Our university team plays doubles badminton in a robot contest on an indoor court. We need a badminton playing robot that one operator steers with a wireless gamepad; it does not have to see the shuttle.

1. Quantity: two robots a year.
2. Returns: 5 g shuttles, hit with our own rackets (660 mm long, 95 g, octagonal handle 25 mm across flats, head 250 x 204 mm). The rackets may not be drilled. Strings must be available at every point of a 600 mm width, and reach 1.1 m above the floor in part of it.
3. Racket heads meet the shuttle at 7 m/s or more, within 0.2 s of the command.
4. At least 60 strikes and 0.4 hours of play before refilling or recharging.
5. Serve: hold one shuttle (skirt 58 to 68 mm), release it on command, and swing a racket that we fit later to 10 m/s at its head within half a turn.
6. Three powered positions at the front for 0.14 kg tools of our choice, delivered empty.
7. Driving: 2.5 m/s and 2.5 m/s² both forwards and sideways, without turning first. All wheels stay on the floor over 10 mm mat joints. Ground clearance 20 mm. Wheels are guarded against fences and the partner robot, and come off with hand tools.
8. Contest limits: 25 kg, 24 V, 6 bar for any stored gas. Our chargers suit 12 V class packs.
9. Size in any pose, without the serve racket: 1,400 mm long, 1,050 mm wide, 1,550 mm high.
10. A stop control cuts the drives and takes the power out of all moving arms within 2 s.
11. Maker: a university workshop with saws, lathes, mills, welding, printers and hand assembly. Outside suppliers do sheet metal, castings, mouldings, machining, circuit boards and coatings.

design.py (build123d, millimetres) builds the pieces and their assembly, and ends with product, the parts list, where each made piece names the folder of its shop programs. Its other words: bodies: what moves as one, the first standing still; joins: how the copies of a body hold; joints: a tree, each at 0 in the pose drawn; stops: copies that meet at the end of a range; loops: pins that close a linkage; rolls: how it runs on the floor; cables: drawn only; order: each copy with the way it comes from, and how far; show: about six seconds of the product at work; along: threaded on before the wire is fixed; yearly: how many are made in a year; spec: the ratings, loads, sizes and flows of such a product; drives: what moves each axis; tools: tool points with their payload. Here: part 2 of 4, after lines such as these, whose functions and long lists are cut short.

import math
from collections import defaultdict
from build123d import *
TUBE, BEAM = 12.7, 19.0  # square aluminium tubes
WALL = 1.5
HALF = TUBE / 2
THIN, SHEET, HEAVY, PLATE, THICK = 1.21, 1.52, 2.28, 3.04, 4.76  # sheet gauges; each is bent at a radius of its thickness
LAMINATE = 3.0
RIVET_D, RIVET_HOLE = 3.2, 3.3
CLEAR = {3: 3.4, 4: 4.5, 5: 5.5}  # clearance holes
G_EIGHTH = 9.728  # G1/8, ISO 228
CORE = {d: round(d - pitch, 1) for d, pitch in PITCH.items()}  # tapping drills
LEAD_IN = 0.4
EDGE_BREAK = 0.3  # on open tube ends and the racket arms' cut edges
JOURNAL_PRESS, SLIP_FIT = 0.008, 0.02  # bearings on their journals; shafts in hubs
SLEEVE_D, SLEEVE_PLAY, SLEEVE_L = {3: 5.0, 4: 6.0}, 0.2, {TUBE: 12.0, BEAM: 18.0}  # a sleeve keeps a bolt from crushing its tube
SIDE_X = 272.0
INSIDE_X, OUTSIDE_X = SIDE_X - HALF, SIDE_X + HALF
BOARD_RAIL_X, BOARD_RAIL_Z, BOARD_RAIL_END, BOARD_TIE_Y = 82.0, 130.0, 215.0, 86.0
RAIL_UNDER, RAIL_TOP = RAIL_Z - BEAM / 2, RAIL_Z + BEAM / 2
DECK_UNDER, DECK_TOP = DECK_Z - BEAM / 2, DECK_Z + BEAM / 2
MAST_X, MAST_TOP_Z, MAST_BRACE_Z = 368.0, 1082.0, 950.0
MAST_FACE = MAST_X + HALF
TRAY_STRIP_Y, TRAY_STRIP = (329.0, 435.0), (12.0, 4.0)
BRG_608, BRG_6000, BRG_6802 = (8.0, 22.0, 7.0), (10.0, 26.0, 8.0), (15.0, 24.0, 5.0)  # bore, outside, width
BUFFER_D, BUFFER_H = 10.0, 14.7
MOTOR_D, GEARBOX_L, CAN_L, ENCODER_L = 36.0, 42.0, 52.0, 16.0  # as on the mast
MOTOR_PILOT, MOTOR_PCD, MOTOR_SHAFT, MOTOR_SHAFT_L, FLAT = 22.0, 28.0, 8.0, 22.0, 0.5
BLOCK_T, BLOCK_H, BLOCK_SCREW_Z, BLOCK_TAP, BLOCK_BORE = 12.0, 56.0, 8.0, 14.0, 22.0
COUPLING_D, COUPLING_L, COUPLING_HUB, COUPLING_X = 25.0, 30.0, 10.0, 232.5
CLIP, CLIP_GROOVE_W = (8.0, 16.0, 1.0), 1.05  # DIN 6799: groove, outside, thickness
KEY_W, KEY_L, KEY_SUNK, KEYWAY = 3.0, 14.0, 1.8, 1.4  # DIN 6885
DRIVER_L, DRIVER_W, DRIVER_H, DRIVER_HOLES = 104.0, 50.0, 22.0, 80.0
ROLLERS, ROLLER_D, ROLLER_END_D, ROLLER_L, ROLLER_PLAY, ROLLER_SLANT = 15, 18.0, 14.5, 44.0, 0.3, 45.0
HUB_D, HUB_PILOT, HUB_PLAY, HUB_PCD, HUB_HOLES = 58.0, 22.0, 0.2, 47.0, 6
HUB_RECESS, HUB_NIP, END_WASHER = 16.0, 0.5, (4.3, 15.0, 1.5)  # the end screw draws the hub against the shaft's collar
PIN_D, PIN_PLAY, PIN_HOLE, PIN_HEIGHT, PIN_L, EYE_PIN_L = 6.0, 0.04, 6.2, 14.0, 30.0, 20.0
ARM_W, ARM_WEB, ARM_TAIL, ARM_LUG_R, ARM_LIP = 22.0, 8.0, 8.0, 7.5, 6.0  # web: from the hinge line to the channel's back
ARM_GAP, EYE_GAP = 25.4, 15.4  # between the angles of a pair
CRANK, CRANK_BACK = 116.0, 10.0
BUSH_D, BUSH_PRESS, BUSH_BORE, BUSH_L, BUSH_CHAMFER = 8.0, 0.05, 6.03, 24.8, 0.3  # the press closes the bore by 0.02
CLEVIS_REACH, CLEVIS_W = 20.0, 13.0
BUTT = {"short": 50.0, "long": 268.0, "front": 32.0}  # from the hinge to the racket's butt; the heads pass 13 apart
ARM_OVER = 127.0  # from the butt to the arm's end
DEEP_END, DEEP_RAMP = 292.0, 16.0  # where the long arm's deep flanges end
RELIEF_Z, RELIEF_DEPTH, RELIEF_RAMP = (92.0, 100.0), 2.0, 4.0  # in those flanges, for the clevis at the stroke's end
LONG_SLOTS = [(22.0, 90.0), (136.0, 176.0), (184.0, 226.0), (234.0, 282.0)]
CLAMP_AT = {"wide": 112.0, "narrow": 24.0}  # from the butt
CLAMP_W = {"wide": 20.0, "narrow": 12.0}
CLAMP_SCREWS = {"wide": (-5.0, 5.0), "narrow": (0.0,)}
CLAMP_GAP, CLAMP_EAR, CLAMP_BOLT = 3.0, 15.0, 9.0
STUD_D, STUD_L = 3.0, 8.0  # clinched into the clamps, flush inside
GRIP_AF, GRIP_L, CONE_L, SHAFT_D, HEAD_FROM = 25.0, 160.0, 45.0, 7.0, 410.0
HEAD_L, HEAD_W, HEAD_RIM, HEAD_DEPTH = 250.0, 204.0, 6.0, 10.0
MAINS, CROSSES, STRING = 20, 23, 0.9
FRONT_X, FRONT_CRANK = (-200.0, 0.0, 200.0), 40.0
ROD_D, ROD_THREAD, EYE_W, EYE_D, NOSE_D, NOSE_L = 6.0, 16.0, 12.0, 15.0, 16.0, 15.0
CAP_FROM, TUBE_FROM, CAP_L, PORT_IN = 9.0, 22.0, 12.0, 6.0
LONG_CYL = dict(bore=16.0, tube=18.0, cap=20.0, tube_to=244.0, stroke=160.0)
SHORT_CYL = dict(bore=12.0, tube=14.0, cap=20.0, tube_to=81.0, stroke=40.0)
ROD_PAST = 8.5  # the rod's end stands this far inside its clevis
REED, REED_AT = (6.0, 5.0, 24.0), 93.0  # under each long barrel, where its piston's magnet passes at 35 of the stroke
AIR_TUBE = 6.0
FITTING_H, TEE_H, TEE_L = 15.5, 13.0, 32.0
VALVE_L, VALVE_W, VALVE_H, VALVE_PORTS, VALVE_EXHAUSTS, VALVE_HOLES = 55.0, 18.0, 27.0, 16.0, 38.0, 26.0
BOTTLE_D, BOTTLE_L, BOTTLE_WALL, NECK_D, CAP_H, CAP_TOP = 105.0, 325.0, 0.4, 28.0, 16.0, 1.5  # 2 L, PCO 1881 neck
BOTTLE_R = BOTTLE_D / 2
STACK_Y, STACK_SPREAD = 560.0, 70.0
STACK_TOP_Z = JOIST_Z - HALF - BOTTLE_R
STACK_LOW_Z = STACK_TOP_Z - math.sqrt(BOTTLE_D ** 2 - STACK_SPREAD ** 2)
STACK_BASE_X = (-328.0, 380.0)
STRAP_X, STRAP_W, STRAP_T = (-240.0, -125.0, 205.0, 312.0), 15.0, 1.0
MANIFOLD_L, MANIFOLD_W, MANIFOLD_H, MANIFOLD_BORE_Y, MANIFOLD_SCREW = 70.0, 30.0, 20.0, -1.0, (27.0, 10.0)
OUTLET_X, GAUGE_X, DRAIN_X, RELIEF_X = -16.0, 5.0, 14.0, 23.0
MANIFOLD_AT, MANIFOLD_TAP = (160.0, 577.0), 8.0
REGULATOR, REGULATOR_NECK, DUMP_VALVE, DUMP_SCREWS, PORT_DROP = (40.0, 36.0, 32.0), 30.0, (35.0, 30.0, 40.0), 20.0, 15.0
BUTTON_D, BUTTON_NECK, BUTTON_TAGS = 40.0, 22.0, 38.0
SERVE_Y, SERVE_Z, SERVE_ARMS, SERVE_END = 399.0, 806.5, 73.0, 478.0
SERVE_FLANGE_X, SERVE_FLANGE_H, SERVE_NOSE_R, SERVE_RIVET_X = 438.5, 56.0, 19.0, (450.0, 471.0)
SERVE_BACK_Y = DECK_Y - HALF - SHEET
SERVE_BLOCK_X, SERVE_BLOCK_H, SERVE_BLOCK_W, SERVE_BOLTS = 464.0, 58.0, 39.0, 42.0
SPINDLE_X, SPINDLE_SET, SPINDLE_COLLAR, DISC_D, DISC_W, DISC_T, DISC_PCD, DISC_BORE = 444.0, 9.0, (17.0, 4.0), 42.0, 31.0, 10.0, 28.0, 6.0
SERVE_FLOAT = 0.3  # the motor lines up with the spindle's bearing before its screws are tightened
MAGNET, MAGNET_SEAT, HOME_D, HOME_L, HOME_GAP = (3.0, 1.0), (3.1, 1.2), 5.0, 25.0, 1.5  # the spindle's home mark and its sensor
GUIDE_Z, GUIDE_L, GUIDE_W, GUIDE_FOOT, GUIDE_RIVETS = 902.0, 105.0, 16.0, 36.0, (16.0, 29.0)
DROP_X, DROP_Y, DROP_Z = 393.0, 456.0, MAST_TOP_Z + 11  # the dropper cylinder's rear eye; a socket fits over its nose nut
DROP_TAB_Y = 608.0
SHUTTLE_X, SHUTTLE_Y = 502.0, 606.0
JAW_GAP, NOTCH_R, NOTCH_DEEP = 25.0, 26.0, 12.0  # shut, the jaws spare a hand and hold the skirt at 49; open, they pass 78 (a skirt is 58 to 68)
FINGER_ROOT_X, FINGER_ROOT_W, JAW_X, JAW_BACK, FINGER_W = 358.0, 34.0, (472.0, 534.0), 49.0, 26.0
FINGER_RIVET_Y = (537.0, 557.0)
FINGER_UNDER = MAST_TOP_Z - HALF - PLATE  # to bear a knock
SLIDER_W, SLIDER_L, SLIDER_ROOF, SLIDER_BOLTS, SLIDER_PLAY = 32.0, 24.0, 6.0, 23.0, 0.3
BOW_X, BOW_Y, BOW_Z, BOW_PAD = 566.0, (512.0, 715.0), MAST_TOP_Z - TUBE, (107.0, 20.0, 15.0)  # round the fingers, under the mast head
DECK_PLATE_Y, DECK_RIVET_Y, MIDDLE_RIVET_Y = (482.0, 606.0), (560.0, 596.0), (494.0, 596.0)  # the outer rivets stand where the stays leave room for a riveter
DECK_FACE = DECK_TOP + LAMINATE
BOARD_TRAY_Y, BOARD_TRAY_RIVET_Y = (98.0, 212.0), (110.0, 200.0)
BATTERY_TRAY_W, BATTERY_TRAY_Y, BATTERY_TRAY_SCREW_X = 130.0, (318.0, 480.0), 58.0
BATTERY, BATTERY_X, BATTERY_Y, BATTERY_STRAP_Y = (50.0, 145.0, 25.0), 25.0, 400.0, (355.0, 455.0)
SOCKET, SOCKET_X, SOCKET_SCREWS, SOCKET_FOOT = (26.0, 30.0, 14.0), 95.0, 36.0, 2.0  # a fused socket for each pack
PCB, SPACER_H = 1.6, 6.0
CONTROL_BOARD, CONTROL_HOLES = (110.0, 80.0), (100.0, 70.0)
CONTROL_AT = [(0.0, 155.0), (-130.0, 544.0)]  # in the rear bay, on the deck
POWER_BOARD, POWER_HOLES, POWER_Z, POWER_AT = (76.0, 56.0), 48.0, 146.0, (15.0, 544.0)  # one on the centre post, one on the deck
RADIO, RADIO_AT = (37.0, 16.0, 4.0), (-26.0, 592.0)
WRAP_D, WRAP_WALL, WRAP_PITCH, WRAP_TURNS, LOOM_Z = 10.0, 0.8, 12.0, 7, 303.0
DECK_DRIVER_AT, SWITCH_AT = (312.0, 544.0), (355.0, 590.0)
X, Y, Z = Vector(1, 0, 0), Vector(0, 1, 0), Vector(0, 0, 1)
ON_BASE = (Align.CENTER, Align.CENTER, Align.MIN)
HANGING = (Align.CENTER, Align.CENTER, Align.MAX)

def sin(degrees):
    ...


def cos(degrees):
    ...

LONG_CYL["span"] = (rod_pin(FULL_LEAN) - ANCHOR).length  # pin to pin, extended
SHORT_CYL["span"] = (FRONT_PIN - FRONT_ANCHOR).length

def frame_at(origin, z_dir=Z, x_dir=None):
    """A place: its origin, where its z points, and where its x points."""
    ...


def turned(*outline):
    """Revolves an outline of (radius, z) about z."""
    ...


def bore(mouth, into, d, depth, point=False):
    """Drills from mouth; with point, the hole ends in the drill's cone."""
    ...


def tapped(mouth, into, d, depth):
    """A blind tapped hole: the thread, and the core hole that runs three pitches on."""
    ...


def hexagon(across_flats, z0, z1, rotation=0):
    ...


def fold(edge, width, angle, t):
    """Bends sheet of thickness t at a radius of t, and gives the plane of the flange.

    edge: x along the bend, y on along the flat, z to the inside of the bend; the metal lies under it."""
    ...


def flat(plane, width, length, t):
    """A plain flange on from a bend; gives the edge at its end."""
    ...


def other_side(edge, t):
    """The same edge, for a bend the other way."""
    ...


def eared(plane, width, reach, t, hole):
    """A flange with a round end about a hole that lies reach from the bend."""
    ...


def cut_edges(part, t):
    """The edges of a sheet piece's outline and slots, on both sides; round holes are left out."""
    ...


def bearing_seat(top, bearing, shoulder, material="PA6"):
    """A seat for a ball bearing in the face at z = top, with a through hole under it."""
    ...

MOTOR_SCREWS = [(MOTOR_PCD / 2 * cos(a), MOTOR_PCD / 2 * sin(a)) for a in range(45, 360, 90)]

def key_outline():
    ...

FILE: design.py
def channel_arm(top, crank, edge, web_slots=(), web_holes=(), side_slots=(), edge_break=0.0):
    """A folded channel along z, hinged at the origin, its back toward +y. edge: the flanges' free edge, as (z, depth behind the hinge line)."""
    bend, length = 2 * THIN, top + ARM_TAIL
    middle, lift = (top - ARM_TAIL) / 2, ARM_WEB - bend
    with BuildPart() as arm:
        with BuildSketch(Plane((0, ARM_WEB, 0), X, -Y)):
            with Locations((0, middle)):
                Rectangle(ARM_W - 2 * bend, length)
            for z0, z1 in web_slots:
                with Locations((0, (z0 + z1) / 2)):
                    SlotOverall(z1 - z0, 6, rotation=90, mode=Mode.SUBTRACT)
            for z in web_holes:
                with Locations((0, z)):
                    Circle(CLEAR[3] / 2, mode=Mode.SUBTRACT)
        extrude(amount=THIN)
        for s in (-1, 1):
            side = fold(Plane((s * (ARM_W / 2 - bend), ARM_WEB - THIN, middle), Z * -s, -Y), length, 90, THIN)
            with BuildSketch(side):
                corners = [(-s * (z - middle), lift + depth) for z, depth in [(-ARM_TAIL, -lift), *edge, (top, -lift)]]
                Polygon(*corners[::s], align=None)
                with Locations((s * middle, lift), (-s * (crank - middle), lift + CRANK_BACK)):
                    Circle(BUSH_D / 2, mode=Mode.SUBTRACT)
                for z0, z1 in side_slots:
                    with Locations((-s * ((z0 + z1) / 2 - middle), lift + 7)):
                        SlotOverall(z1 - z0, 12, mode=Mode.SUBTRACT)
            extrude(amount=-THIN)
        if edge_break:
            chamfer(cut_edges(arm.part, THIN), edge_break)
    return arm.part


def clamp_studs(kind):
    """Where the clamps' studs pass through an arm, from its hinge."""
    return [BUTT[kind] + CLAMP_AT[clamp] + z for clamp in CLAMP_AT for z in CLAMP_SCREWS[clamp]]


def lug(crank):
    deep = CRANK_BACK + ARM_LUG_R
    return [(crank - 18, ARM_LIP), (crank - 4, deep), (crank + 4, deep), (crank + 18, ARM_LIP)]


ARM_HEEL = [(-ARM_TAIL, 3.5), (4 - ARM_TAIL, ARM_LUG_R)]


def make_short_arm(edge_break=EDGE_BREAK):
    top = BUTT["short"] + ARM_OVER
    edge = [*ARM_HEEL, (8, ARM_LUG_R), (20, ARM_LIP), *lug(CRANK), (top, ARM_LIP)]
    return channel_arm(top, CRANK, edge, [(16, 64), (88, 104), (126, 150)], clamp_studs("short"), edge_break=edge_break)


def make_long_arm(edge_break=EDGE_BREAK):
    top, deep = BUTT["long"] + ARM_OVER, CRANK_BACK + ARM_LUG_R - 1
    (z0, z1), floor = RELIEF_Z, deep - RELIEF_DEPTH
    relief = [(z0 - RELIEF_RAMP, deep), (z0, floor), (z1, floor), (z1 + RELIEF_RAMP, deep)]
    edge = [*ARM_HEEL, (8, ARM_LUG_R), (18, deep), *relief, (DEEP_END, deep), (DEEP_END + DEEP_RAMP, ARM_LIP), (top, ARM_LIP)]
    return channel_arm(top, CRANK, edge, [(BUTT["long"] + 40, BUTT["long"] + 96)], clamp_studs("long"), LONG_SLOTS, edge_break)


def make_front_arm():
    """It has the other arms' seat for a racket, which isn't fitted."""
    top = BUTT["front"] + ARM_OVER
    edge = [*ARM_HEEL, (8, ARM_LUG_R), (14, ARM_LIP), *lug(FRONT_CRANK), (top, ARM_LIP)]
    return channel_arm(top, FRONT_CRANK, edge, web_holes=clamp_studs("front"))


def make_arm_bush():
    r, inside, end, c = (BUSH_D + BUSH_PRESS) / 2, BUSH_BORE / 2, BUSH_L / 2, BUSH_CHAMFER
    with BuildPart() as bush:
        turned((inside, -end), (r - c, -end), (r, c - end), (r, end - c), (r - c, end), (inside, end))
    return bush.part


def make_clevis():
    """The pin lies along x through the origin; the rod comes from -z."""
    bend = 2 * HEAVY
    with BuildPart() as clevis:
        with BuildSketch(Plane.XY.offset(-CLEVIS_REACH)):
            Rectangle(ARM_GAP - 2 * HEAVY, CLEVIS_W)
            Circle(PIN_HOLE / 2, mode=Mode.SUBTRACT)
        extrude(amount=-HEAVY)
        for s in (-1, 1):
            leg = fold(Plane((s * (ARM_GAP / 2 + HEAVY - bend), 0, -CLEVIS_REACH), Y * -s, Z), CLEVIS_W, 90, HEAVY)
            eared(leg, CLEVIS_W, CLEVIS_REACH - HEAVY, HEAVY, PIN_HOLE)
    return clevis.part


def handle_clamp(kind):
    """A band round the handle, which runs along z; two ears on +x draw it shut, and studs on -y bolt it to the arm."""
    width, half, t = CLAMP_W[kind], GRIP_AF / 2, THIN
    with BuildPart() as clamp:
        for s in (-1, 1):
            edge = flat(Plane((-half, 0, 0), Z * -s, X), width, half - t, t)
            edge = flat(fold(edge, width, 90, t), width, GRIP_AF - 2 * t, t)
            edge = flat(fold(edge, width, 90, t), width, half - CLAMP_GAP / 2 - 3 * t, t)
            flat(fold(other_side(edge, t), width, 90, t), width, CLAMP_EAR - 2 * t, t)
        for z in CLAMP_SCREWS[kind]:
            bore((0, -half, z), -Y, STUD_D, t)
            bore((half + CLAMP_BOLT, -half, z), Y, CLEAR[3], GRIP_AF)
    return clamp.part


def make_wide_clamp():
    return handle_clamp("wide")


def make_narrow_clamp():
    return handle_clamp("narrow")


# ================================================================ serve unit and dropper
SERVE_STAND = SERVE_BACK_Y - SERVE_Y  # from the shaft to the bracket's back plate
SERVE_BOLT_X = SERVE_BLOCK_X + BLOCK_T / 2
HOME_X = SPINDLE_X + SPINDLE_SET


def make_serve_bracket():
    """z runs outward along the shaft from the motor's face, x toward the back plate, y up."""
    bend, end = 2 * SHEET, SERVE_END - SERVE_FLANGE_X
    with BuildPart() as bracket:
        with BuildSketch(Plane((SERVE_STAND, 0, 0), Y, X)) as back:
            with Locations((0, bend)):
                Rectangle(SERVE_ARMS + TUBE, end - bend, align=(Align.CENTER, Align.MIN))
            fillet(back.vertices(), 2)
            with Locations(*[(s * SERVE_ARMS / 2, x - SERVE_FLANGE_X) for s in (-1, 1) for x in SERVE_RIVET_X]):
                Circle(RIVET_HOLE / 2, mode=Mode.SUBTRACT)
            with Locations(*[(s * SERVE_BOLTS / 2, SERVE_BOLT_X - SERVE_FLANGE_X) for s in (-1, 1)]):
                Circle(CLEAR[4] / 2, mode=Mode.SUBTRACT)
            with Locations((0, HOME_X - SERVE_FLANGE_X)):
                Circle(HOME_D / 2 + 0.1, mode=Mode.SUBTRACT)
        extrude(amount=SHEET)
        reach = SERVE_STAND - SHEET
        with BuildSketch(fold(Plane((SERVE_STAND, 0, bend), Y, -X), SERVE_FLANGE_H, 90, SHEET)):
            Polygon((-SERVE_FLANGE_H / 2, 0), (SERVE_FLANGE_H / 2, 0), (SERVE_NOSE_R, reach), (-SERVE_NOSE_R, reach), align=None)
            with Locations((0, reach)):
                Circle(SERVE_NOSE_R)
                Circle(MOTOR_PILOT / 2 + SERVE_FLOAT, mode=Mode.SUBTRACT)
                with PolarLocations(MOTOR_PCD / 2 - 2, len(MOTOR_SCREWS), 45):
                    SlotCenterToCenter(4, 3 + 2 * SERVE_FLOAT, mode=Mode.SUBTRACT)
        extrude(amount=-SHEET)
    return bracket.part


def make_serve_block():
    with BuildPart() as block:
        with Locations((SERVE_STAND - SERVE_BLOCK_W / 2, 0, 0)):
            Box(SERVE_BLOCK_W, SERVE_BLOCK_H, BLOCK_T, align=ON_BASE)
        bearing_seat(BLOCK_T, BRG_6802, BLOCK_BORE)
        for s in (-1, 1):
            bore((SERVE_STAND, s * SERVE_BOLTS / 2, BLOCK_T / 2), -X, CLEAR[4], SERVE_BLOCK_W)
    return block.part


SPINDLE_L = SERVE_BLOCK_X + BLOCK_T - SPINDLE_X  # to its collar
SPINDLE_BORE = 20.0
DISC_HOLES = [(DISC_PCD / 2 * cos(a), DISC_PCD / 2 * sin(a)) for a in range(45, 360, 90)]


def make_serve_spindle():
    """Its collar shuts the bearing into the block; its square head has four M4 holes for a serve racket, which isn't fitted."""
    r, collar, disc, c = (BRG_6802[0] - SLIP_FIT) / 2, SPINDLE_COLLAR[0] / 2, DISC_D / 2, LEAD_IN
    journal, start = (BRG_6802[0] + JOURNAL_PRESS) / 2, SPINDLE_L - BRG_6802[2]
    back = SPINDLE_L + SPINDLE_COLLAR[1]
    face = back + DISC_T
    with BuildPart() as spindle:
        turned((0, 0), (r - c, 0), (r, c), (r, start - c), (journal, start), (journal, SPINDLE_L), (collar, SPINDLE_L), (collar, back),
               (disc - c, back), (disc, back + c), (disc, face - c), (disc - c, face), (0, face))
        Box(DISC_W, DISC_W, face, align=ON_BASE, mode=Mode.INTERSECT)
        bore((0, 0, 0), Z, MOTOR_SHAFT, SPINDLE_BORE, point=True)
        bore((0, 0, 0), Z, DISC_BORE, face)
        bore((r, 0, SPINDLE_SET), -X, 3, r)  # M3
        bore((-r, 0, SPINDLE_SET), X, *MAGNET_SEAT, point=True)
        for x, y in DISC_HOLES:
            bore((x, y, face), -Z, 4, DISC_T)  # M4
    return spindle.part


def finger_outline(side, root):
    """A finger, shut, about the shuttle's axis; side: -1 behind the shuttle, 1 ahead of it. root: its points at the mast."""
    (x0, x1), face = (x - SHUTTLE_X for x in JAW_X), JAW_GAP / 2
    points = [(x0, face), (x1, face), (x1, JAW_BACK - 18), (x1 - 18, JAW_BACK), (x0, JAW_BACK), *root, (x0, JAW_BACK - FINGER_W)]
    with BuildSketch() as outline:
        Polygon(*[(x, y * side) for x, y in points][::side], align=None)
        fillet(outline.vertices().group_by(Axis.X)[-1], 3)
        with Locations((0, side * (face + NOTCH_DEEP - NOTCH_R))):
            Circle(NOTCH_R, mode=Mode.SUBTRACT)
    return outline.sketch


def make_fixed_finger():
    x, knee, middle = FINGER_ROOT_X - SHUTTLE_X, DROP_X + FINGER_TAB_W - SHUTTLE_X, SHUTTLE_Y - sum(FINGER_RIVET_Y) / 2
    back, front = middle + FINGER_ROOT_W / 2, middle - FINGER_ROOT_W / 2
    with BuildPart() as finger:
        extrude(finger_outline(-1, [(knee, back), (x, back), (x, front), (knee, front)]), PLATE)
        for y in FINGER_RIVET_Y:
            bore((MAST_X - SHUTTLE_X, y - SHUTTLE_Y, 0), Z, RIVET_HOLE, PLATE)
    return finger.part


FINGER_TAB_W, FINGER_TAB_HOLE = 16.0, 6.6  # the hole is wide, so that the finger is set to its slider
FINGER_TAB_Y = DROP_TAB_Y - SHUTTLE_Y - SHORT_CYL["stroke"]  # the tab's rear face, from the shuttle
SLIDER_AT = Vector(MAST_X - SHUTTLE_X, JAW_BACK - FINGER_W / 2, 0)  # on the finger
SLIDER_SLOT = TUBE + 2 * SLIDER_PLAY
SLIDER_H = SLIDER_SLOT + SLIDER_ROOF


def make_moving_finger():
    """A tab takes the cylinder's rod; the tail shuts the slider round the mast head."""
    x, rod, bend, inner = SLIDER_AT.X - SLIDER_W / 2, DROP_X - SHUTTLE_X, 2 * PLATE, JAW_BACK - FINGER_W
    heel, (left, right) = FINGER_TAB_Y + bend, (rod + s * FINGER_TAB_W / 2 for s in (-1, 1))
    with BuildPart() as finger:
        extrude(finger_outline(1, [(x, JAW_BACK), (x, inner), (left, inner), (left, heel), (right, heel), (right, inner)]), PLATE)
        eared(fold(Plane((rod, heel, PLATE), -X, Z), FINGER_TAB_W, 90, PLATE), FINGER_TAB_W, DROP_Z - FINGER_UNDER + SLIDER_PLAY - bend, PLATE, FINGER_TAB_HOLE)
        for s in (-1, 1):
            bore(SLIDER_AT + X * s * SLIDER_BOLTS / 2, Z, CLEAR[3], PLATE)
    return finger.part


def make_finger_slider():
    """Straddles the mast head, and takes the finger's weight and knocks off the rod; it lies on its roof."""
    with BuildPart() as slider:
        Box(SLIDER_W, SLIDER_L, SLIDER_H, align=ON_BASE)
        with Locations((0, 0, SLIDER_ROOF)):
            Box(SLIDER_SLOT, SLIDER_L, SLIDER_SLOT, align=ON_BASE, mode=Mode.SUBTRACT)
        for s in (-1, 1):
            bore((s * SLIDER_BOLTS / 2, 0, 0), Z, CLEAR[3], SLIDER_H)
    return slider.part


def make_guide_strip():
    """Stands out from the mast between the dropper and the serve unit; its foot lies against the mast."""
    bend = 2 * PLATE
    with BuildPart() as strip:
        with BuildSketch() as blade:
            with Locations((bend, 0)):
                Rectangle(GUIDE_L - bend, GUIDE_W, align=(Align.MIN, Align.CENTER))
            fillet(blade.vertices().group_by(Axis.X)[-1], 4)
        extrude(amount=PLATE)
        flat(fold(Plane((bend, 0, PLATE), Y, Z), GUIDE_W, 90, PLATE), GUIDE_W, GUIDE_FOOT - bend, PLATE)
        for z in GUIDE_RIVETS:
            bore((0, 0, z), X, RIVET_HOLE, PLATE)
    return strip.part


# ================================================================ manifold, trays, boards
MANIFOLD_PORTS = {"inlet": ((-MANIFOLD_L / 2, MANIFOLD_BORE_Y, MANIFOLD_H / 2), X, G_EIGHTH), "outlet": ((OUTLET_X, MANIFOLD_W / 2, MANIFOLD_H / 2), -Y, G_EIGHTH),
                  "fill": ((MANIFOLD_L / 2, MANIFOLD_BORE_Y, MANIFOLD_H / 2), -X, 5), "drain": ((DRAIN_X, MANIFOLD_W / 2, MANIFOLD_H / 2), -Y, 5),
                  "gauge": ((GAUGE_X, MANIFOLD_BORE_Y, MANIFOLD_H), -Z, 5), "relief": ((RELIEF_X, MANIFOLD_BORE_Y, MANIFOLD_H), -Z, 5)}
MANIFOLD_FEET = [(s * MANIFOLD_SCREW[0], MANIFOLD_SCREW[1]) for s in (-1, 1)]
PORT_TAP = {5: 7.0, G_EIGHTH: 8.0}
PORT_DEPTH = {"inlet": 45.0, "outlet": 16.0, "fill": 26.0, "drain": 16.0, "gauge": 10.0, "relief": 9.5}  # drilled, to the cone


def make_manifold():
    """One bore joins six ports; those that the strikes' air passes are G1/8."""
    with BuildPart() as manifold:
        Box(MANIFOLD_L, MANIFOLD_W, MANIFOLD_H, align=ON_BASE)
        for key, (mouth, into, d) in MANIFOLD_PORTS.items():
            bore(mouth, into, CORE[d], PORT_DEPTH[key], point=True)
            bore(mouth, into, d, PORT_TAP[d])
        for x, y in MANIFOLD_FEET:
            tapped((x, y, 0), Z, 3, MANIFOLD_TAP)
    return manifold.part


def board_holes(x, y):
    return [(x + a * CONTROL_HOLES[0] / 2, y + b * CONTROL_HOLES[1] / 2) for a in (-1, 1) for b in (-1, 1)]


def laminate(x0, x1, y0, y1, holes):
    """A plate in the robot's own x and y. holes: diameter to places."""
    with BuildPart() as plate:
        with BuildSketch():
            with Locations(((x0 + x1) / 2, (y0 + y1) / 2)):
                RectangleRounded(x1 - x0, y1 - y0, 3)
            for d, places in holes.items():
                with Locations(*places):
                    Circle(d / 2, mode=Mode.SUBTRACT)
        extrude(amount=LAMINATE)
    return plate.part


JOIST_X = (SIDE_X, -SIDE_X, 0.0)
DECK_RIVETS = [(x, y) for x in JOIST_X for y in (DECK_RIVET_Y if x else MIDDLE_RIVET_Y)]
DECK_DRIVER_SCREWS = [(DECK_DRIVER_AT[0] + DRIVER_W / 2 + BLOCK_T / 2, DECK_DRIVER_AT[1] + s * DRIVER_HOLES / 2) for s in (-1, 1)]
POWER_SCREWS = [(0, s * POWER_HOLES / 2) for s in (-1, 1)]
BOARD_TRAY_RIVETS = [(s * BOARD_RAIL_X, y) for s in (-1, 1) for y in BOARD_TRAY_RIVET_Y]
BATTERY_TRAY_SCREWS = [(s * BATTERY_TRAY_SCREW_X, y) for s in (-1, 1) for y in TRAY_STRIP_Y]


def make_deck_plate():
    screws = board_holes(*CONTROL_AT[1]) + DECK_DRIVER_SCREWS
    screws += [(x0 + x, y0 + y) for (x0, y0), feet in ((MANIFOLD_AT, MANIFOLD_FEET), (POWER_AT, POWER_SCREWS)) for x, y in feet]
    return laminate(-OUTSIDE_X, MAST_FACE, *DECK_PLATE_Y, {RIVET_HOLE: DECK_RIVETS, CLEAR[3]: screws, 6.2: [SWITCH_AT]})


def make_board_tray():
    return laminate(-BOARD_RAIL_X - HALF, BOARD_RAIL_X + HALF, *BOARD_TRAY_Y, {RIVET_HOLE: BOARD_TRAY_RIVETS, CLEAR[3]: board_holes(*CONTROL_AT[0])})


def make_battery_tray():
    return laminate(-BATTERY_TRAY_W / 2, BATTERY_TRAY_W / 2, *BATTERY_TRAY_Y, {CLEAR[3]: BATTERY_TRAY_SCREWS})


def circuit_board(size, holes):
    with BuildPart() as board:
        with BuildSketch():
            Rectangle(*size)
            with Locations(*holes):
                Circle(3.2 / 2, mode=Mode.SUBTRACT)
        extrude(amount=PCB)
    return board.part


def make_control_board():
    return circuit_board(CONTROL_BOARD, board_holes(0, 0))


def make_power_board():
    return circuit_board(POWER_BOARD, POWER_SCREWS)


# ================================================================ bought parts
CAP_HEAD = {3: (5.5, 2.5), 4: (7.0, 3.0), 5: (8.5, 4.0), 8: (13.0, 6.0)}  # head, key
NUTS = {3: (5.5, 2.4, 4.0), 4: (7.0, 3.2, 5.0), 5: (8.0, 4.7, 6.2), 6: (10.0, 5.2, 7.0)}  # across flats, hexagon, overall with its insert
THIN_NUTS = {5: (8.0, 2.7), 6: (10.0, 3.0), 16: (22.0, 5.0), 22: (25.0, 3.0), 30: (36.0, 5.0)}
FINE_NUT_H = 2.5  # ISO 4035 M5 x 0.5


def key_socket(across_flats, top, depth):
    with BuildSketch(Plane.XY.offset(top)) as socket:
        RegularPolygon(across_flats / 2, 6, major_radius=False)
    extrude(socket.sketch, -depth, mode=Mode.SUBTRACT)


def cap_screw(d, length):
    head, key = CAP_HEAD[d]
    with BuildPart() as screw:
        Cylinder(head / 2, d, align=ON_BASE)
        Cylinder(d / 2, length, align=HANGING)
        key_socket(key, d, 0.55 * d)
    return screw.part


def set_screw(d, length):
    with BuildPart() as screw:
        turned((0, -length), (0.39 * d, -length), (d / 2, 0.12 * d - length), (d / 2, 0), (0, 0))
        key_socket(d / 2, 0, d / 2 - 0.1)
    return screw.part


def lock_nut(d):
    across_flats, high, overall = NUTS[d]
    with BuildPart() as nut:
        hexagon(across_flats, 0, high)
        with Locations((0, 0, high)):
            Cone(0.47 * across_flats, 0.4 * across_flats, overall - high, align=ON_BASE)
        bore((0, 0, 0), Z, d, overall)
    return nut.part


def thin_nut(d, high=None):
    across_flats, high = THIN_NUTS[d][0], high or THIN_NUTS[d][1]
    with BuildPart() as nut:
        hexagon(across_flats, 0, high)
        bore((0, 0, 0), Z, d, high)
    return nut.part


SHOULDER = {6: (10.0, 4.5, 3.0, 5, 9.5)}  # ISO 7379: head, its height, key, thread, its length


def shoulder_screw(d, length, play):
    head, high, key, thread, tail = SHOULDER[d]
    r = (d - play) / 2
    with BuildPart() as screw:
        turned((0, -length - tail), (thread / 2, -length - tail), (thread / 2, -length), (r - 0.3, -length), (r, 0.3 - length), (r, 0), (head / 2, 0), (head / 2, high - 0.5), (head / 2 - 0.5, high), (0, high))
        key_socket(key, high, 2.5)
    return screw.part


def rocker_screw(length):
    """A part-threaded M8 cap screw; the bearing sits on its plain shank."""
    d = BRG_608[0]
    (head, key), r = CAP_HEAD[d], (d - SLIP_FIT) / 2
    with BuildPart() as screw:
        turned((0, -length), (r - 0.6, -length), (r, 0.6 - length), (r, 0), (head / 2, 0), (head / 2, d - 0.8), (head / 2 - 0.8, d), (0, d))
        key_socket(key, d, 0.55 * d)
    return screw.part


def plain_pin(d, length):
    with BuildPart() as part:
        Cylinder(d / 2, length, align=ON_BASE)
    return part.part


def blind_rivet(grip, d=RIVET_D):
    """As set."""
    r, bulb, mandrel = d / 2, 0.72 * d, 0.28 * d
    with BuildPart() as rivet:
        turned((mandrel, -grip - 2.5), (r, -grip - 2.5), (bulb, -grip - 1), (bulb, -grip), (r, -grip), (r, 0), (d, 0), (d - 0.2, 0.5), (r + 0.2, 1.0), (mandrel, 1.0))
    return rivet.part


def sleeve(inside, outside, length):
    with BuildPart() as part:
        Cylinder(outside / 2, length, align=ON_BASE)
        bore((0, 0, 0), Z, inside, length)
    return part.part


def race_d(bearing):
    return bearing[0] + 0.32 * (bearing[1] - bearing[0])


def inner_ring(bearing):
    return sleeve(bearing[0], race_d(bearing), bearing[2])


def outer_ring(bearing):
    """With its balls and shields."""
    r, race, w = bearing[1] / 2, race_d(bearing) / 2 + 0.05, bearing[2]
    lip = r - 0.16 * (bearing[1] - bearing[0])
    with BuildPart() as ring:
        turned((race, 0.3), (lip, 0.3), (lip, 0), (r, 0), (r, w), (lip, w), (lip, w - 0.3), (race, w - 0.3))
    return ring.part


def make_shaft_clip():
    """Open toward +x."""
    groove, outside, t = CLIP
    with BuildPart() as clip:
        with BuildSketch():
            Circle(outside / 2)
            Circle(groove / 2, mode=Mode.SUBTRACT)
            Rectangle(outside, 0.85 * groove, align=(Align.MIN, Align.CENTER), mode=Mode.SUBTRACT)
        extrude(amount=t)
    return clip.part


def make_key():
    """As it lies in the wheel shaft."""
    with BuildPart() as key:
        extrude(key_outline(), KEY_W)
    return key.part


def make_coupling():
    """Jaw coupling with a rubber spider between two slit hubs; their clamp screws face +x."""
    r, small, large = COUPLING_D / 2, MOTOR_SHAFT / 2, BRG_6000[0] / 2
    near, far = COUPLING_HUB, COUPLING_L - COUPLING_HUB
    with BuildPart() as coupling:
        turned((small, 0), (r, 0), (r, near), (r - 0.5, near), (r - 0.5, far), (r, far), (r, COUPLING_L), (large, COUPLING_L), (large, far), (large + 0.5, far), (large + 0.5, near), (small, near))
        for z in (near / 2, COUPLING_L - near / 2):
            with Locations((0, 0, z)):
                Box(1, r, COUPLING_HUB, align=(Align.CENTER, Align.MIN, Align.CENTER), mode=Mode.SUBTRACT)
            bore((r, r - 4, z), -X, 6, r - 6)
            bore((r, r - 4, z), -X, CAP_HEAD[3][1], r - 4)
    return coupling.part


def make_hub_plug():
    """Its head stands on z = 0."""
    r, head = (HUB_RECESS + 0.1) / 2, HUB_PILOT / 2 - 0.5
    with BuildPart() as plug:
        turned((0, 0), (r - 1.2, 0), (r - 1.2, -6), (r - 0.5, -6), (r, -5), (r, 0), (head, 0), (head, 0.6), (head - 0.4, 1), (0, 1))
    return plug.part


def make_buffer():
    with BuildPart() as buffer:
        Cylinder(BUFFER_D / 2, BUFFER_H, align=HANGING)
    return buffer.part


def make_bow_pad():
    """Its adhesive face is z = 0."""
    with BuildPart() as pad:
        Box(*BOW_PAD, align=ON_BASE)
    return pad.part


def make_roller():
    end = ROLLER_L / 2
    with BuildPart() as roller:
        with BuildSketch(Plane.XZ):
            with BuildLine():
                ThreePointArc((ROLLER_END_D / 2, -end), (ROLLER_D / 2, 0), (ROLLER_END_D / 2, end))
                Polyline((ROLLER_END_D / 2, end), (1.55, end), (1.55, -end), (ROLLER_END_D / 2, -end))
            make_face()
        revolve(axis=Axis.Z)
    return roller.part


MOTOR_L = GEARBOX_L + CAN_L + ENCODER_L
MOTOR_TAP = 7.0


def make_gearmotor():
    """36 mm gear motor with an encoder; its face is z = 0."""
    r, pilot = MOTOR_D / 2, MOTOR_PILOT / 2 - 0.02
    with BuildPart() as motor:
        turned((0, -MOTOR_L), (r - 3, -MOTOR_L), (r - 1.5, 1.5 - MOTOR_L), (r - 1.5, -GEARBOX_L - CAN_L), (r - 0.2, -GEARBOX_L - CAN_L), (r - 0.2, -GEARBOX_L - 2),
               (r - 1, -GEARBOX_L - 2), (r - 1, -GEARBOX_L), (r, -GEARBOX_L), (r, 0), (pilot, 0), (pilot, 2), (0, 2))
        bore((0, 0, 2), -Z, MOTOR_SHAFT + 0.04, 20)
        for x, y in MOTOR_SCREWS:
            bore((x, y, 0), -Z, 3, MOTOR_TAP)
    return motor.part


def make_gearmotor_shaft():
    r = MOTOR_SHAFT / 2 - 0.01
    with BuildPart() as shaft:
        turned((0, -17.9), (r, -17.9), (r, MOTOR_SHAFT_L - LEAD_IN), (r - LEAD_IN, MOTOR_SHAFT_L), (0, MOTOR_SHAFT_L))
        with Locations((MOTOR_SHAFT / 2 - FLAT, 0, 7)):
            Box(1, MOTOR_SHAFT, MOTOR_SHAFT_L, align=(Align.MIN, Align.CENTER, Align.MIN), mode=Mode.SUBTRACT)
    return shaft.part


DRIVER_FOOT = 2.0

def make_motor_driver():
    """A cased driver; its foot's two holes lie on the y axis, the case on -x."""
    near = -BLOCK_T / 2
    with BuildPart() as driver:
        with Locations((near - DRIVER_W / 2, 0, 0)):
            Box(DRIVER_W, DRIVER_L, DRIVER_H, align=ON_BASE)
        chamfer(driver.edges().filter_by(Axis.Y).group_by(Axis.Z)[-1], 2)
        Box(BLOCK_T, DRIVER_L, DRIVER_FOOT, align=ON_BASE)
        with Locations((near, 0, DRIVER_H / 2), (near - DRIVER_W, 0, DRIVER_H / 2)):  # vents
            with GridLocations(0, 6, 1, 11):
                Box(3, 2.5, 10, mode=Mode.SUBTRACT)
        with Locations(*[(near - DRIVER_W / 2, s * DRIVER_L / 2, DRIVER_H / 2) for s in (-1, 1)]):  # a socket strip at each end
            Box(36, 6, 12, mode=Mode.SUBTRACT)
        for s in (-1, 1):
            bore((0, s * DRIVER_HOLES / 2, 0), Z, CLEAR[3], DRIVER_FOOT)
    return driver.part


def make_battery():
    with BuildPart() as battery:
        Box(*BATTERY, align=ON_BASE)
        fillet(battery.edges().filter_by(Axis.Y), 3)
    return battery.part


def make_battery_socket():
    """The pack's plug goes into its -y end, and its leads leave the top."""
    with BuildPart() as holder:
        Box(*SOCKET, align=ON_BASE)
        Box(SOCKET_SCREWS + 8, TRAY_STRIP[0], SOCKET_FOOT, align=ON_BASE)
        with Locations((0, -SOCKET[1] / 2, SOCKET[2] / 2)):
            Box(16, 4, 8.5, mode=Mode.SUBTRACT)
        for s in (-1, 1):
            bore((s * SOCKET_SCREWS / 2, 0, 0), Z, CLEAR[3], SOCKET_FOOT)
    return holder.part


SWITCH_TAGS = 18.0  # under the panel's face


def make_radio():
    with BuildPart() as radio:
        Box(*RADIO, align=ON_BASE)
    return radio.part


def make_stop_switch():
    """Panel toggle switch; z = 0 is the deck plate's top face."""
    with BuildPart() as switch:
        with Locations((0, 0, -LAMINATE)):
            Box(13, 8, 10, align=HANGING)
            Box(10, 0.8, SWITCH_TAGS - LAMINATE, align=HANGING)
            Cylinder(3, LAMINATE + 5, align=ON_BASE)
        with Locations((0, 0, 5)):
            Cone(1.35, 1.6, 9.5, align=ON_BASE)
    return switch.part


def make_stop_button():
    """Latching mushroom button for a 22 mm hole; z = 0 is the panel's face."""
    r, neck = BUTTON_D / 2, BUTTON_NECK / 2
    with BuildPart() as button:
        turned((0, -30), (neck - 1.5, -30), (neck - 1.5, -14), (neck, -14), (neck, 0), (neck + 2, 0), (neck + 2, 3), (neck - 2, 3), (neck - 2, 12), (r, 14), (r, 20), (r - 4, 23), (r - 12, 25), (0, 25))
        Box(10, 0.8, BUTTON_TAGS, align=HANGING)
    return button.part


def make_reed_switch():
    """As it lies on a long barrel, opposite the ports."""
    (width, height, length), r = REED, LONG_CYL["tube"] / 2
    with BuildPart() as switch:
        with BuildSketch():
            with Locations((0, -r - height)):
                Rectangle(width, r, align=(Align.CENTER, Align.MIN))
            Circle(r, mode=Mode.SUBTRACT)
        extrude(amount=length)
    return switch.part


def cylinder_ports(cyl):
    return (CAP_FROM + PORT_IN, cyl["tube_to"] + CAP_L - PORT_IN)


PORT_SEAT = 9.2  # from the axis to the ports' flats


def cylinder_barrel(cyl):
    """Round-line cylinder along z from its rear eye, which lies along x; the ports face +y."""
    cap, tube, front = cyl["cap"] / 2, cyl["tube"] / 2, cyl["tube_to"]
    nose = front + CAP_L
    with BuildPart() as barrel:
        turned((0, -8), (EYE_D / 2 - 1.5, -8), (EYE_D / 2, -6.5), (EYE_D / 2, CAP_FROM), (cap, CAP_FROM), (cap, TUBE_FROM - 1), (tube - 0.6, TUBE_FROM), (tube, TUBE_FROM + 2),
               (tube, front - 2), (tube - 0.6, front), (cap, front + 1), (cap, nose), (NOSE_D / 2, nose), (NOSE_D / 2, nose + NOSE_L - 1), (NOSE_D / 2 - 1, nose + NOSE_L), (0, nose + NOSE_L))
        with Locations(*[(s * (EYE_W / 2 + 2), 0, CAP_FROM) for s in (-1, 1)]):
            Box(4, EYE_D, 20, align=HANGING, mode=Mode.SUBTRACT)
        bore((-EYE_W / 2, 0, 0), X, PIN_D, EYE_W)
        bore((0, 0, TUBE_FROM + 1), Z, cyl["bore"], front - TUBE_FROM - 2)
        bore((0, 0, front - 1), Z, ROD_D + 0.06, CAP_L + NOSE_L + 1)
        for z, inward in zip(cylinder_ports(cyl), (Z, -Z)):
            with Locations((0, PORT_SEAT + 1, z)):
                Box(cyl["cap"], 2, 11.5, mode=Mode.SUBTRACT)
            bore((0, PORT_SEAT, z), -Y, 5, 5)
            bore((0, 4.6, z), inward, 2, 10)
    return barrel.part


def rod_tip(cyl):
    return cyl["span"] - CLEVIS_REACH + ROD_PAST


def cylinder_rod(cyl):
    """Piston and rod, extended."""
    piston, r, tip = cyl["bore"] / 2 - 0.03, ROD_D / 2, rod_tip(cyl)
    back, front = TUBE_FROM + 1 + cyl["stroke"], cyl["tube_to"] - 1
    with BuildPart() as rod:
        turned((0, back), (piston, back), (piston, front), (r, front), (r, tip - 0.5), (r - 0.5, tip), (0, tip))
    return rod.part


STEMS = {5: (4.0, 2.5, 9.6), G_EIGHTH: (5.5, 4.0, 13.0)}  # length, bore, hexagon
TEE_STEM = 5.5


def fitting(d):
    """Push-in fitting to 6 mm tube; its sealing washer lies on z = 0."""
    length, inside, across_flats = STEMS[d]
    washer = across_flats / 2 - 0.3
    with BuildPart() as part:
        turned((0, -length), (d / 2, -length), (d / 2, 0), (washer, 0), (washer, 1), (4.5, 1), (4.5, FITTING_H - 1.5), (5, FITTING_H - 1.5), (5, FITTING_H), (0, FITTING_H))
        hexagon(across_flats, 1, 11)
        bore((0, 0, FITTING_H), -Z, AIR_TUBE, 11)
        bore((0, 0, -length), Z, inside, FITTING_H)
    return part.part


def tee(d):
    """Push-in branch tee to two 6 mm tubes along x; its sealing washer lies on z = 0."""
    across_flats = math.ceil(d + 3)
    with BuildPart() as part:
        turned((0, -TEE_STEM), (d / 2, -TEE_STEM), (d / 2, 0), (across_flats / 2 - 0.1, 0), (across_flats / 2 - 0.1, 0.5), (3.9, 0.5), (3.9, TEE_H), (0, TEE_H))
        hexagon(across_flats, 0.5, 4.5)
        with Locations(frame_at((0, 0, TEE_H), X)):
            Cylinder(5.2, TEE_L)
            Cylinder(AIR_TUBE / 2, TEE_L, mode=Mode.SUBTRACT)
        bore((0, 0, -TEE_STEM), Z, STEMS[d][1], TEE_H + TEE_STEM)
    return part.part


def make_exhaust_throttle():
    """A sintered silencer with a needle screw."""
    with BuildPart() as throttle:
        turned((0, -4), (2.5, -4), (2.5, 0), (3.5, 0), (3.5, 2.5), (2.8, 5.5), (1.25, 5.5), (1.25, 7.5), (0, 7.5))
        hexagon(8, 0, 2.5, 30)
    return throttle.part


VALVE_PORT_LIST = [((s * VALVE_PORTS / 2, 0, VALVE_H / 2), -Z) for s in (-1, 1)] + [((s * VALVE_EXHAUSTS / 2, 0, -VALVE_H / 2), Z) for s in (0, -1, 1)]


def solenoid_valve(coil):
    """5/2 valve along x, its coil on +x; outlets on top, inlet and two exhausts below."""
    with BuildPart() as valve:
        Box(VALVE_L, VALVE_W, VALVE_H)
        with Locations((VALVE_L / 2, 0, 0)):
            Box(coil - 6, VALVE_W - 1, 22, align=(Align.MIN, Align.CENTER, Align.CENTER))
            with Locations((coil / 2, 0, 11)):
                Box(18, VALVE_W - 3, 12, align=ON_BASE)
        with Locations(frame_at((VALVE_L / 2, 0, 0), X)):
            Cylinder(6, coil, align=ON_BASE)
        for mouth, into in VALVE_PORT_LIST:
            bore(mouth, into, 5, PORT_TAP[5])
        for s in (-1, 1):
            bore((s * VALVE_HOLES / 2, -VALVE_W / 2, 0), Y, 3.3, VALVE_W)
    return valve.part


def stem(d=5):
    """A threaded stem under z = 0, with its hexagon."""
    Cylinder(d / 2, STEMS[d][0], align=HANGING)
    hexagon(round(STEMS[d][2]), 0, 5)


def make_gauge():
    with BuildPart() as gauge:
        stem()
        with Locations((0, 0, 5)):
            Cylinder(11.5, 10, align=ON_BASE)
        bore((0, 0, 15), -Z, 20, 1)
    return gauge.part


def make_relief_valve():
    with BuildPart() as valve:
        stem()
        turned((0, 5), (4.5, 5), (4.5, 15), (2, 17), (0, 17))
    return valve.part


SHUT_OFF_L, CHECK_L, FILL_BODY, FILL_L = 30.0, 24.0, 25.0, 37.0


def make_shut_off_valve():
    """Its red knob faces +y; stem and outlet are G1/8."""
    length, inside, _ = STEMS[G_EIGHTH]
    with BuildPart() as valve:
        stem(G_EIGHTH)
        with Locations((0, 0, 5)):
            Box(16, 16, SHUT_OFF_L - 5, align=ON_BASE)
        with Locations(frame_at((0, 8, 17), Y)):
            Cylinder(5, 4, align=ON_BASE)
            with Locations((0, 0, 4)):
                Box(4, 18, 6, align=ON_BASE)
        bore((0, 0, SHUT_OFF_L), -Z, G_EIGHTH, PORT_TAP[G_EIGHTH])
        bore((0, 0, -length), Z, inside, SHUT_OFF_L)
    return valve.part


def make_drain_cock():
    with BuildPart() as cock:
        stem()
        turned((0, 5), (3, 5), (3, 11), (5.5, 11), (5.5, 16), (0, 16))
    return cock.part


def line_ports(body):
    """Inlet (+x) and outlet of a unit that hangs under the shelf."""
    return [(Vector(s * body[0] / 2, 0, -PORT_DROP), X * -s) for s in (1, -1)]


def line_unit(body):
    Box(*body, align=HANGING)
    for mouth, into in line_ports(body):
        bore(mouth, into, G_EIGHTH, PORT_TAP[G_EIGHTH])
        bore(mouth, into, STEMS[G_EIGHTH][1], body[0] / 2)


def make_regulator():
    """Its neck and knob stand through the shelf, whose underside is z = 0; its gauge faces +y."""
    neck = REGULATOR_NECK / 2
    with BuildPart() as regulator:
        line_unit(REGULATOR)
        turned((0, 0), (neck, 0), (neck, 12), (neck - 1, 12), (neck - 1, 38), (neck - 3, 40), (0, 40))
        with Locations(frame_at((0, REGULATOR[1] / 2, -PORT_DROP), Y)):
            Cylinder(11.5, 8, align=ON_BASE)
    return regulator.part


DUMP_COIL, DUMP_TAP = 28.0, 8.0
DUMP_EXHAUST = Vector(0, 0, -DUMP_VALVE[2])


def make_dump_valve():
    """Its top is z = 0; its coil faces +y, and its G1/8 exhaust port looks down."""
    with BuildPart() as valve:
        line_unit(DUMP_VALVE)
        with Locations((0, DUMP_VALVE[1] / 2, -PORT_DROP)):
            Box(22, DUMP_COIL, 22, align=(Align.CENTER, Align.MIN, Align.CENTER))
        bore(DUMP_EXHAUST, Z, G_EIGHTH, PORT_TAP[G_EIGHTH])
        for s in (-1, 1):
            bore((0, s * DUMP_SCREWS / 2, 0), -Z, 3, DUMP_TAP)
    return valve.part


def make_dump_throttle():
    """A sintered silencer with a needle screw, G1/8"""
    with BuildPart() as throttle:
        stem(G_EIGHTH)
        turned((0, 5), (6, 5), (4.5, 12), (2, 12), (2, 18), (0, 18))
    return throttle.part


def make_check_valve():
    with BuildPart() as valve:
        stem()
        Cylinder(5, CHECK_L, align=ON_BASE)
        bore((0, 0, CHECK_L), -Z, AIR_TUBE, 11)
        bore((0, 0, -4), Z, 2.5, CHECK_L / 2)  # up to the shut poppet
    return valve.part


def make_fill_coupling():
    """Hangs from its hose, which enters at z = 0."""
    with BuildPart() as coupling:
        turned((3, 0), (6, 0), (6, -2), (5, -3), (5, -14), (7, -16), (7, -FILL_BODY), (3, -FILL_BODY))
    return coupling.part


def make_fill_nipple():
    with BuildPart() as nipple:
        turned((3, -FILL_BODY), (6, -FILL_BODY), (6, -FILL_L + 1), (5, -FILL_L), (3, -FILL_L))
        hexagon(14, -FILL_BODY - 7, -FILL_BODY)
        bore((0, 0, 0), -Z, AIR_TUBE, FILL_L)
    return nipple.part


BOTTLE_FOOT, BOTTLE_SHOULDER, BOTTLE_NECK = 58.0, 215.0, 303.0


def make_bottle():
    """Its five feet stand on z = 0."""
    r, neck, w = BOTTLE_R, NECK_D / 2, BOTTLE_WALL
    dome = BOTTLE_FOOT - r
    with BuildPart() as bottle:
        with BuildSketch(Plane.XZ):
            with BuildLine():
                Polyline((11, BOTTLE_NECK), (11, BOTTLE_L), (neck, BOTTLE_L), (neck, BOTTLE_NECK + 4), (16.5, BOTTLE_NECK + 4), (16.5, BOTTLE_NECK + 2), (13, BOTTLE_NECK + 2), (13, BOTTLE_NECK - 2))
                Spline((13, BOTTLE_NECK - 2), (40, 268), (r, BOTTLE_SHOULDER), tangents=((0.6, -0.8), (0, -1)))
                Line((r, BOTTLE_SHOULDER), (r, 40))
                Spline((r, 40), (47, 10), (34, 0), tangents=((0, -1), (-1, 0)))
                Polyline((34, 0), (26, 0), (8, dome - 1), (0, dome - 1), (0, dome + 1))
                RadiusArc((0, dome + 1), (r - w, BOTTLE_FOOT + 1 - w), w - r)
                Line((r - w, BOTTLE_FOOT + 1 - w), (r - w, BOTTLE_SHOULDER))
                Spline((r - w, BOTTLE_SHOULDER), (40 - w, 268 - w), (12.5, BOTTLE_NECK - 2.5), tangents=((0, 1), (-0.6, 0.8)))
                Line((12.5, BOTTLE_NECK - 2.5), (11, BOTTLE_NECK))
            make_face()
        revolve(axis=Axis.Z)
        for k in range(5):  # the valleys between the feet
            out = X.rotate(Axis.Z, 72 * k)
            pivot = Axis((0, 0, BOTTLE_FOOT), out.cross(Z))
            with BuildSketch(Plane((0, 0, BOTTLE_FOOT), -Z, out)) as valley:
                Polygon((r + 0.3, -1.5), (r + 22, -17), (r + 22, 17), (r + 0.3, 1.5), align=None)
            revolve(valley.sketch.rotate(pivot, 15), pivot, 70, mode=Mode.SUBTRACT)
    return bottle.part


def make_bottle_cap():
    """Drilled for its tee; its top is z = 0."""
    with BuildPart() as cap:
        turned((2.6, 0), (14.5, 0), (15.5, -1), (15.5, -CAP_H), (NECK_D / 2, -CAP_H), (NECK_D / 2, -CAP_TOP), (2.6, -CAP_TOP))
    return cap.part


def band(rounds, width, t):
    """A band drawn tight round circles (x, y, r), given anticlockwise; it lies about z = 0."""
    with BuildPart() as part:
        with BuildSketch():
            for grow, mode in ((t, Mode.ADD), (0, Mode.SUBTRACT)):
                normals = []
                for (x0, y0, r0), (x1, y1, r1) in zip(rounds, rounds[1:] + rounds[:1]):
                    normals.append(math.degrees(math.atan2(y1 - y0, x1 - x0) - math.acos((r0 - r1) / math.hypot(x1 - x0, y1 - y0))))
                with BuildLine():
                    for k, (x, y, r) in enumerate(rounds):
                        arc = CenterArc((x, y), r + grow, normals[k - 1], (normals[k] - normals[k - 1]) % 360)
                        nx, ny, nr = rounds[(k + 1) % len(rounds)]
                        Line(arc @ 1, (nx + (nr + grow) * cos(normals[k]), ny + (nr + grow) * sin(normals[k])))
                make_face(mode=mode)
        extrude(amount=width / 2, both=True)
    return part.part


EDGE = 0.02  # a band's radius over a sharp corner


def make_bottle_strap():
    """Round three bottles and the deck plate, in the robot's y and z."""
    (y0, y1) = DECK_PLATE_Y
    return band([(STACK_Y - STACK_SPREAD, STACK_LOW_Z, BOTTLE_R), (STACK_Y + STACK_SPREAD, STACK_LOW_Z, BOTTLE_R), (y1, DECK_FACE, EDGE), (y0, DECK_FACE, EDGE)], STRAP_W, STRAP_T)


def make_bottle_tie():
    """Round a side bottle, at the origin, and its rail."""
    x = -BOTTLE_R - TUBE
    return band([(0, 0, BOTTLE_R), (x, TUBE, EDGE), (x, 0, EDGE)], 4.8, 1.2)


def make_battery_strap():
    """Round both batteries and their tray."""
    w, h, tray = BATTERY_X + BATTERY[0] / 2, BATTERY[2], BATTERY_TRAY_W / 2
    return band([(w - 3, h - 3, 3), (3 - w, h - 3, 3), (-tray, 0, EDGE), (-tray, -LAMINATE, EDGE), (tray, -LAMINATE, EDGE), (tray, 0, EDGE)], STRAP_W, STRAP_T)


def make_tube_tie():
    """Holds an air tube along a cylinder, and the reed switch under it."""
    r = LONG_CYL["tube"] / 2
    return band([*[(s * REED[0] / 2, -r - REED[1], EDGE) for s in (-1, 1)], (0, 0, r), (0, r + AIR_TUBE / 2 + 0.3, AIR_TUBE / 2 + 0.3), (0, 0, r)], 2.5, 1.0)


def make_spiral_wrap():
    r = (WRAP_D - WRAP_WALL) / 2
    with BuildPart() as wrap:
        with BuildLine():
            Helix(WRAP_PITCH, WRAP_PITCH * (WRAP_TURNS - 1), r)
        with BuildSketch(Plane.XZ):
            with Locations((r, 0)):
                Rectangle(WRAP_WALL, WRAP_PITCH - 1.5, align=(Align.CENTER, Align.MIN))
        sweep(is_frenet=True)
    return wrap.part


def make_loom_tie():
    """Round the anchor rail and the wrap behind it, in the robot's y and z."""
    return band([(-WRAP_D / 2, LOOM_Z, WRAP_D / 2), (0, RAIL_UNDER, EDGE), (BEAM, RAIL_UNDER, EDGE), (BEAM, RAIL_TOP, EDGE), (0, RAIL_TOP, EDGE)], 2.5, 1.0)


LYING = AIR_TUBE / 2 + 0.2  # from a face to the middle of an air tube that is tied to it


def frame_tie(size, lead=0.0, drop=0.0):
    """Round a frame tube, an air tube on its -y face, drop toward -x, and two leads of this diameter on its +x face."""
    h = size / 2
    rounds = [(-h, -h, EDGE), (-drop, -h - LYING, LYING), (h, -h, EDGE), *[(h + lead / 2, s * lead / 2, lead / 2) for s in (-1, 1) if lead], (h, h, EDGE), (-h, h, EDGE)]
    return band(rounds, 2.5, 1.0)


HEAD_MIDDLE = HEAD_FROM + HEAD_L / 2
THROAT = 4.0  # how far the shaft enters the head


def make_racket_grip():
    """The racket runs along z from its butt, and strikes toward y."""
    with BuildPart() as grip:
        with BuildSketch():
            RegularPolygon(GRIP_AF / 2, 8, major_radius=False, rotation=22.5)
        extrude(amount=GRIP_L)
        with Locations((0, 0, GRIP_L)):
            Cone(GRIP_AF / 2 - 1.5, SHAFT_D / 2 + 1, CONE_L, align=ON_BASE)
        bore((0, 0, GRIP_L), Z, SHAFT_D, CONE_L)
    return grip.part


def make_racket_shaft():
    with BuildPart() as shaft:
        with Locations((0, 0, GRIP_L)):
            Cylinder(SHAFT_D / 2, HEAD_FROM + THROAT - GRIP_L, align=ON_BASE)
    return shaft.part


def make_racket_head():
    with BuildPart() as head:
        with BuildSketch(Plane.XZ):
            with Locations((0, HEAD_MIDDLE)):
                Ellipse(HEAD_W / 2, HEAD_L / 2)
                Ellipse(HEAD_W / 2 - HEAD_RIM, HEAD_L / 2 - HEAD_RIM, mode=Mode.SUBTRACT)
        extrude(amount=HEAD_DEPTH / 2, both=True)
        fillet(head.edges().filter_by(GeomType.ELLIPSE), 2.4)
        with Locations((0, 0, HEAD_FROM - 12)):  # T joint
            Cone(4.2, 4.9, 14, align=ON_BASE)
        bore((0, 0, HEAD_FROM + THROAT), -Z, SHAFT_D, 20)
    return head.part


def make_racket_strings():
    """Mains and crosses as one net, which runs round inside the rim."""
    a, b = HEAD_W / 2 - HEAD_RIM - STRING, HEAD_L / 2 - HEAD_RIM - STRING
    dx, dz = 2 * a / (MAINS + 1), 2 * b / (CROSSES + 1)
    inside = lambda x, z: math.hypot(x / a, z / b) < 1
    meshes = []
    for place in GridLocations(dx, dz, MAINS + 1, CROSSES + 1):
        corners = [(place.position.X + i * (dx - STRING) / 2, place.position.Y + k * (dz - STRING) / 2) for i, k in ((-1, -1), (1, -1), (1, 1), (-1, 1))]
        mesh = []
        for (x, z), (x1, z1) in zip(corners, corners[1:] + corners[:1]):
            mesh += [(x, z)] * inside(x, z)
            if inside(x, z) != inside(x1, z1):
                mesh.append((x, math.copysign(b * math.sqrt(1 - (x / a) ** 2), z)) if x == x1 else (math.copysign(a * math.sqrt(1 - (z / b) ** 2), x), z))
        if len(mesh) > 2:
            meshes.append(Wire.make_polygon(mesh))
    net = Face(Wire([Edge.make_ellipse(a + STRING, b + STRING)]), meshes)
    return Part([Solid.extrude(Pos(0, STRING / 2, HEAD_MIDDLE) * Rot(90, 0, 0) * net, -Y * STRING)])


def make_end_strap():
    """Tape from the deck's edge round the foot of a bottle, in the robot's x and z."""
    foot, under, t = STACK_BASE_X[1], STACK_LOW_Z - BOTTLE_R, 0.6
    inside = [(MAST_FACE, DECK_TOP - 1), (MAST_FACE, DECK_TOP - TUBE), (foot + 0.5, STACK_TOP_Z), (foot + 0.5, under + 15), (foot - 7, under + 3), (foot - 28, under), (foot - 70, under)]
    outside = [(x + t * dx, z - t * dz) for (x, z), (dx, dz) in zip(inside, [(1, 0), (1, 0), (1, 0), (1, 0.3), (0.6, 0.9), (0, 1), (0, 1)])]
    with BuildPart() as strap:
        with BuildSketch(Plane.XZ):
            Polygon(*outside[::-1], *inside, align=None)
        extrude(amount=(STRAP_W - 3) / 2, both=True)
    return strap.part


# ================================================================ assembly, in the order in which it is built
PLACES, BODIES = defaultdict(list), defaultdict(list, frame=[])
JOINS, JOINTS, LOOPS, STOPS, DRIVES, TOOLS, WHEELS = [], [], [], [], [], [], []
AT = {}  # named places that tubes and wires run to


def xyz(v):
    return [round(c, 4) for c in v]


def turn(place, v):
    """A direction of a place, in the frame that the place stands in."""
    return (place * Pos(v)).position - place.position


def point(place, *v):
    return (place * Pos(*v)).position


class Stage:
    """A run of assembly steps; places and ways are given in its own frame, base."""

    def __init__(self, name=None, body="frame", base=Location()):
        self.name, self.body, self.base, self.steps = name, body, base, []

    def copy(self, piece, place, body=None):
        PLACES[piece].append(self.base * place)
        name = f"{piece}-{len(PLACES[piece])}"
        BODIES[body or self.body].append(name)
        return name

    def step(self, names, way, travel):
        self.steps.append({"put": names, "from": xyz(turn(self.base, way)), "travel": travel})

    def put(self, piece, *places, way=None, travel=30, body=None):
        """Copies of one piece; without a way, they come down their own z."""
        names = [self.copy(piece, place, body) for place in places]
        self.step(names, way or turn(places[0], Z), travel)
        return names if len(names) > 1 else names[0]

    def lead_in(self, piece, places, *moves):
        """Copies that come round a corner; moves: their way, from their places outward."""
        self.steps.append({"put": [self.copy(piece, place) for place in places], "path": [xyz(turn(self.base, move)) for move in moves]})

    def unit(self, place, *parts, way=None, travel=30):
        """The parts (piece, body) of one bought unit."""
        names = [self.copy(piece, place, body) for piece, body in parts]
        self.step(names, way or turn(place, Z), travel)
        return names

    def tie(self, piece, place, *round_what, body=None):
        name = self.copy(piece, place, body)
        self.steps.append({"put": [name], "in_place": "tied"})
        JOINS.extend([name, other, "tie"] for other in round_what)
        return name

    def take(self, group, way, travel):
        self.steps.append({"group": group.name, "steps": group.steps})
        self.step(["@" + group.name], way, travel)

    def bolt(self, screw, nut, heads, way, grip, tube=None):
        """Screws from way, and their nuts grip further on; tube: a tube of this size follows the grip, with a sleeve through its far wall."""
        if tube:
            self.put("Short sleeve" if tube == TUBE else "Long sleeve", *[frame_at(Vector(p) - way * (grip + WALL), -way) for p in heads], travel=tube + 30)
            grip += WALL + SLEEVE_L[tube]
        self.put(screw, *[frame_at(p, way) for p in heads], travel=grip + 12)
        self.put(nut, *[frame_at(Vector(p) - way * grip, -way) for p in heads], travel=10 if nut == "M3 lock nut" else 16)

    def screw_through(self, screw, faces, out):
        """M4 screws through sleeves in a frame tube, into what lies against it at faces; out points from there through the tube."""
        self.put("M4 sleeve", *[frame_at(Vector(p) + out * WALL, out) for p in faces], travel=TUBE + 2)
        self.put(screw, *[frame_at(Vector(p) + out * (WALL + SLEEVE_L[TUBE]), out) for p in faces], travel=32)

    def rivet(self, piece, heads, way, sheet, tubes):
        for head, tube in zip(heads, tubes):
            name = self.put(piece, frame_at(head, way), travel=12)
            JOINS.extend([[name, sheet, "stake"], [name, tube, "stake"]])  # a blind rivet is set by its mandrel


def joint(name, kind, on, moves, at, axis, **more):
    JOINTS.append({"name": name, "type": kind, "on": on, "moves": moves, "at": xyz(at), "axis": xyz(axis), **more})
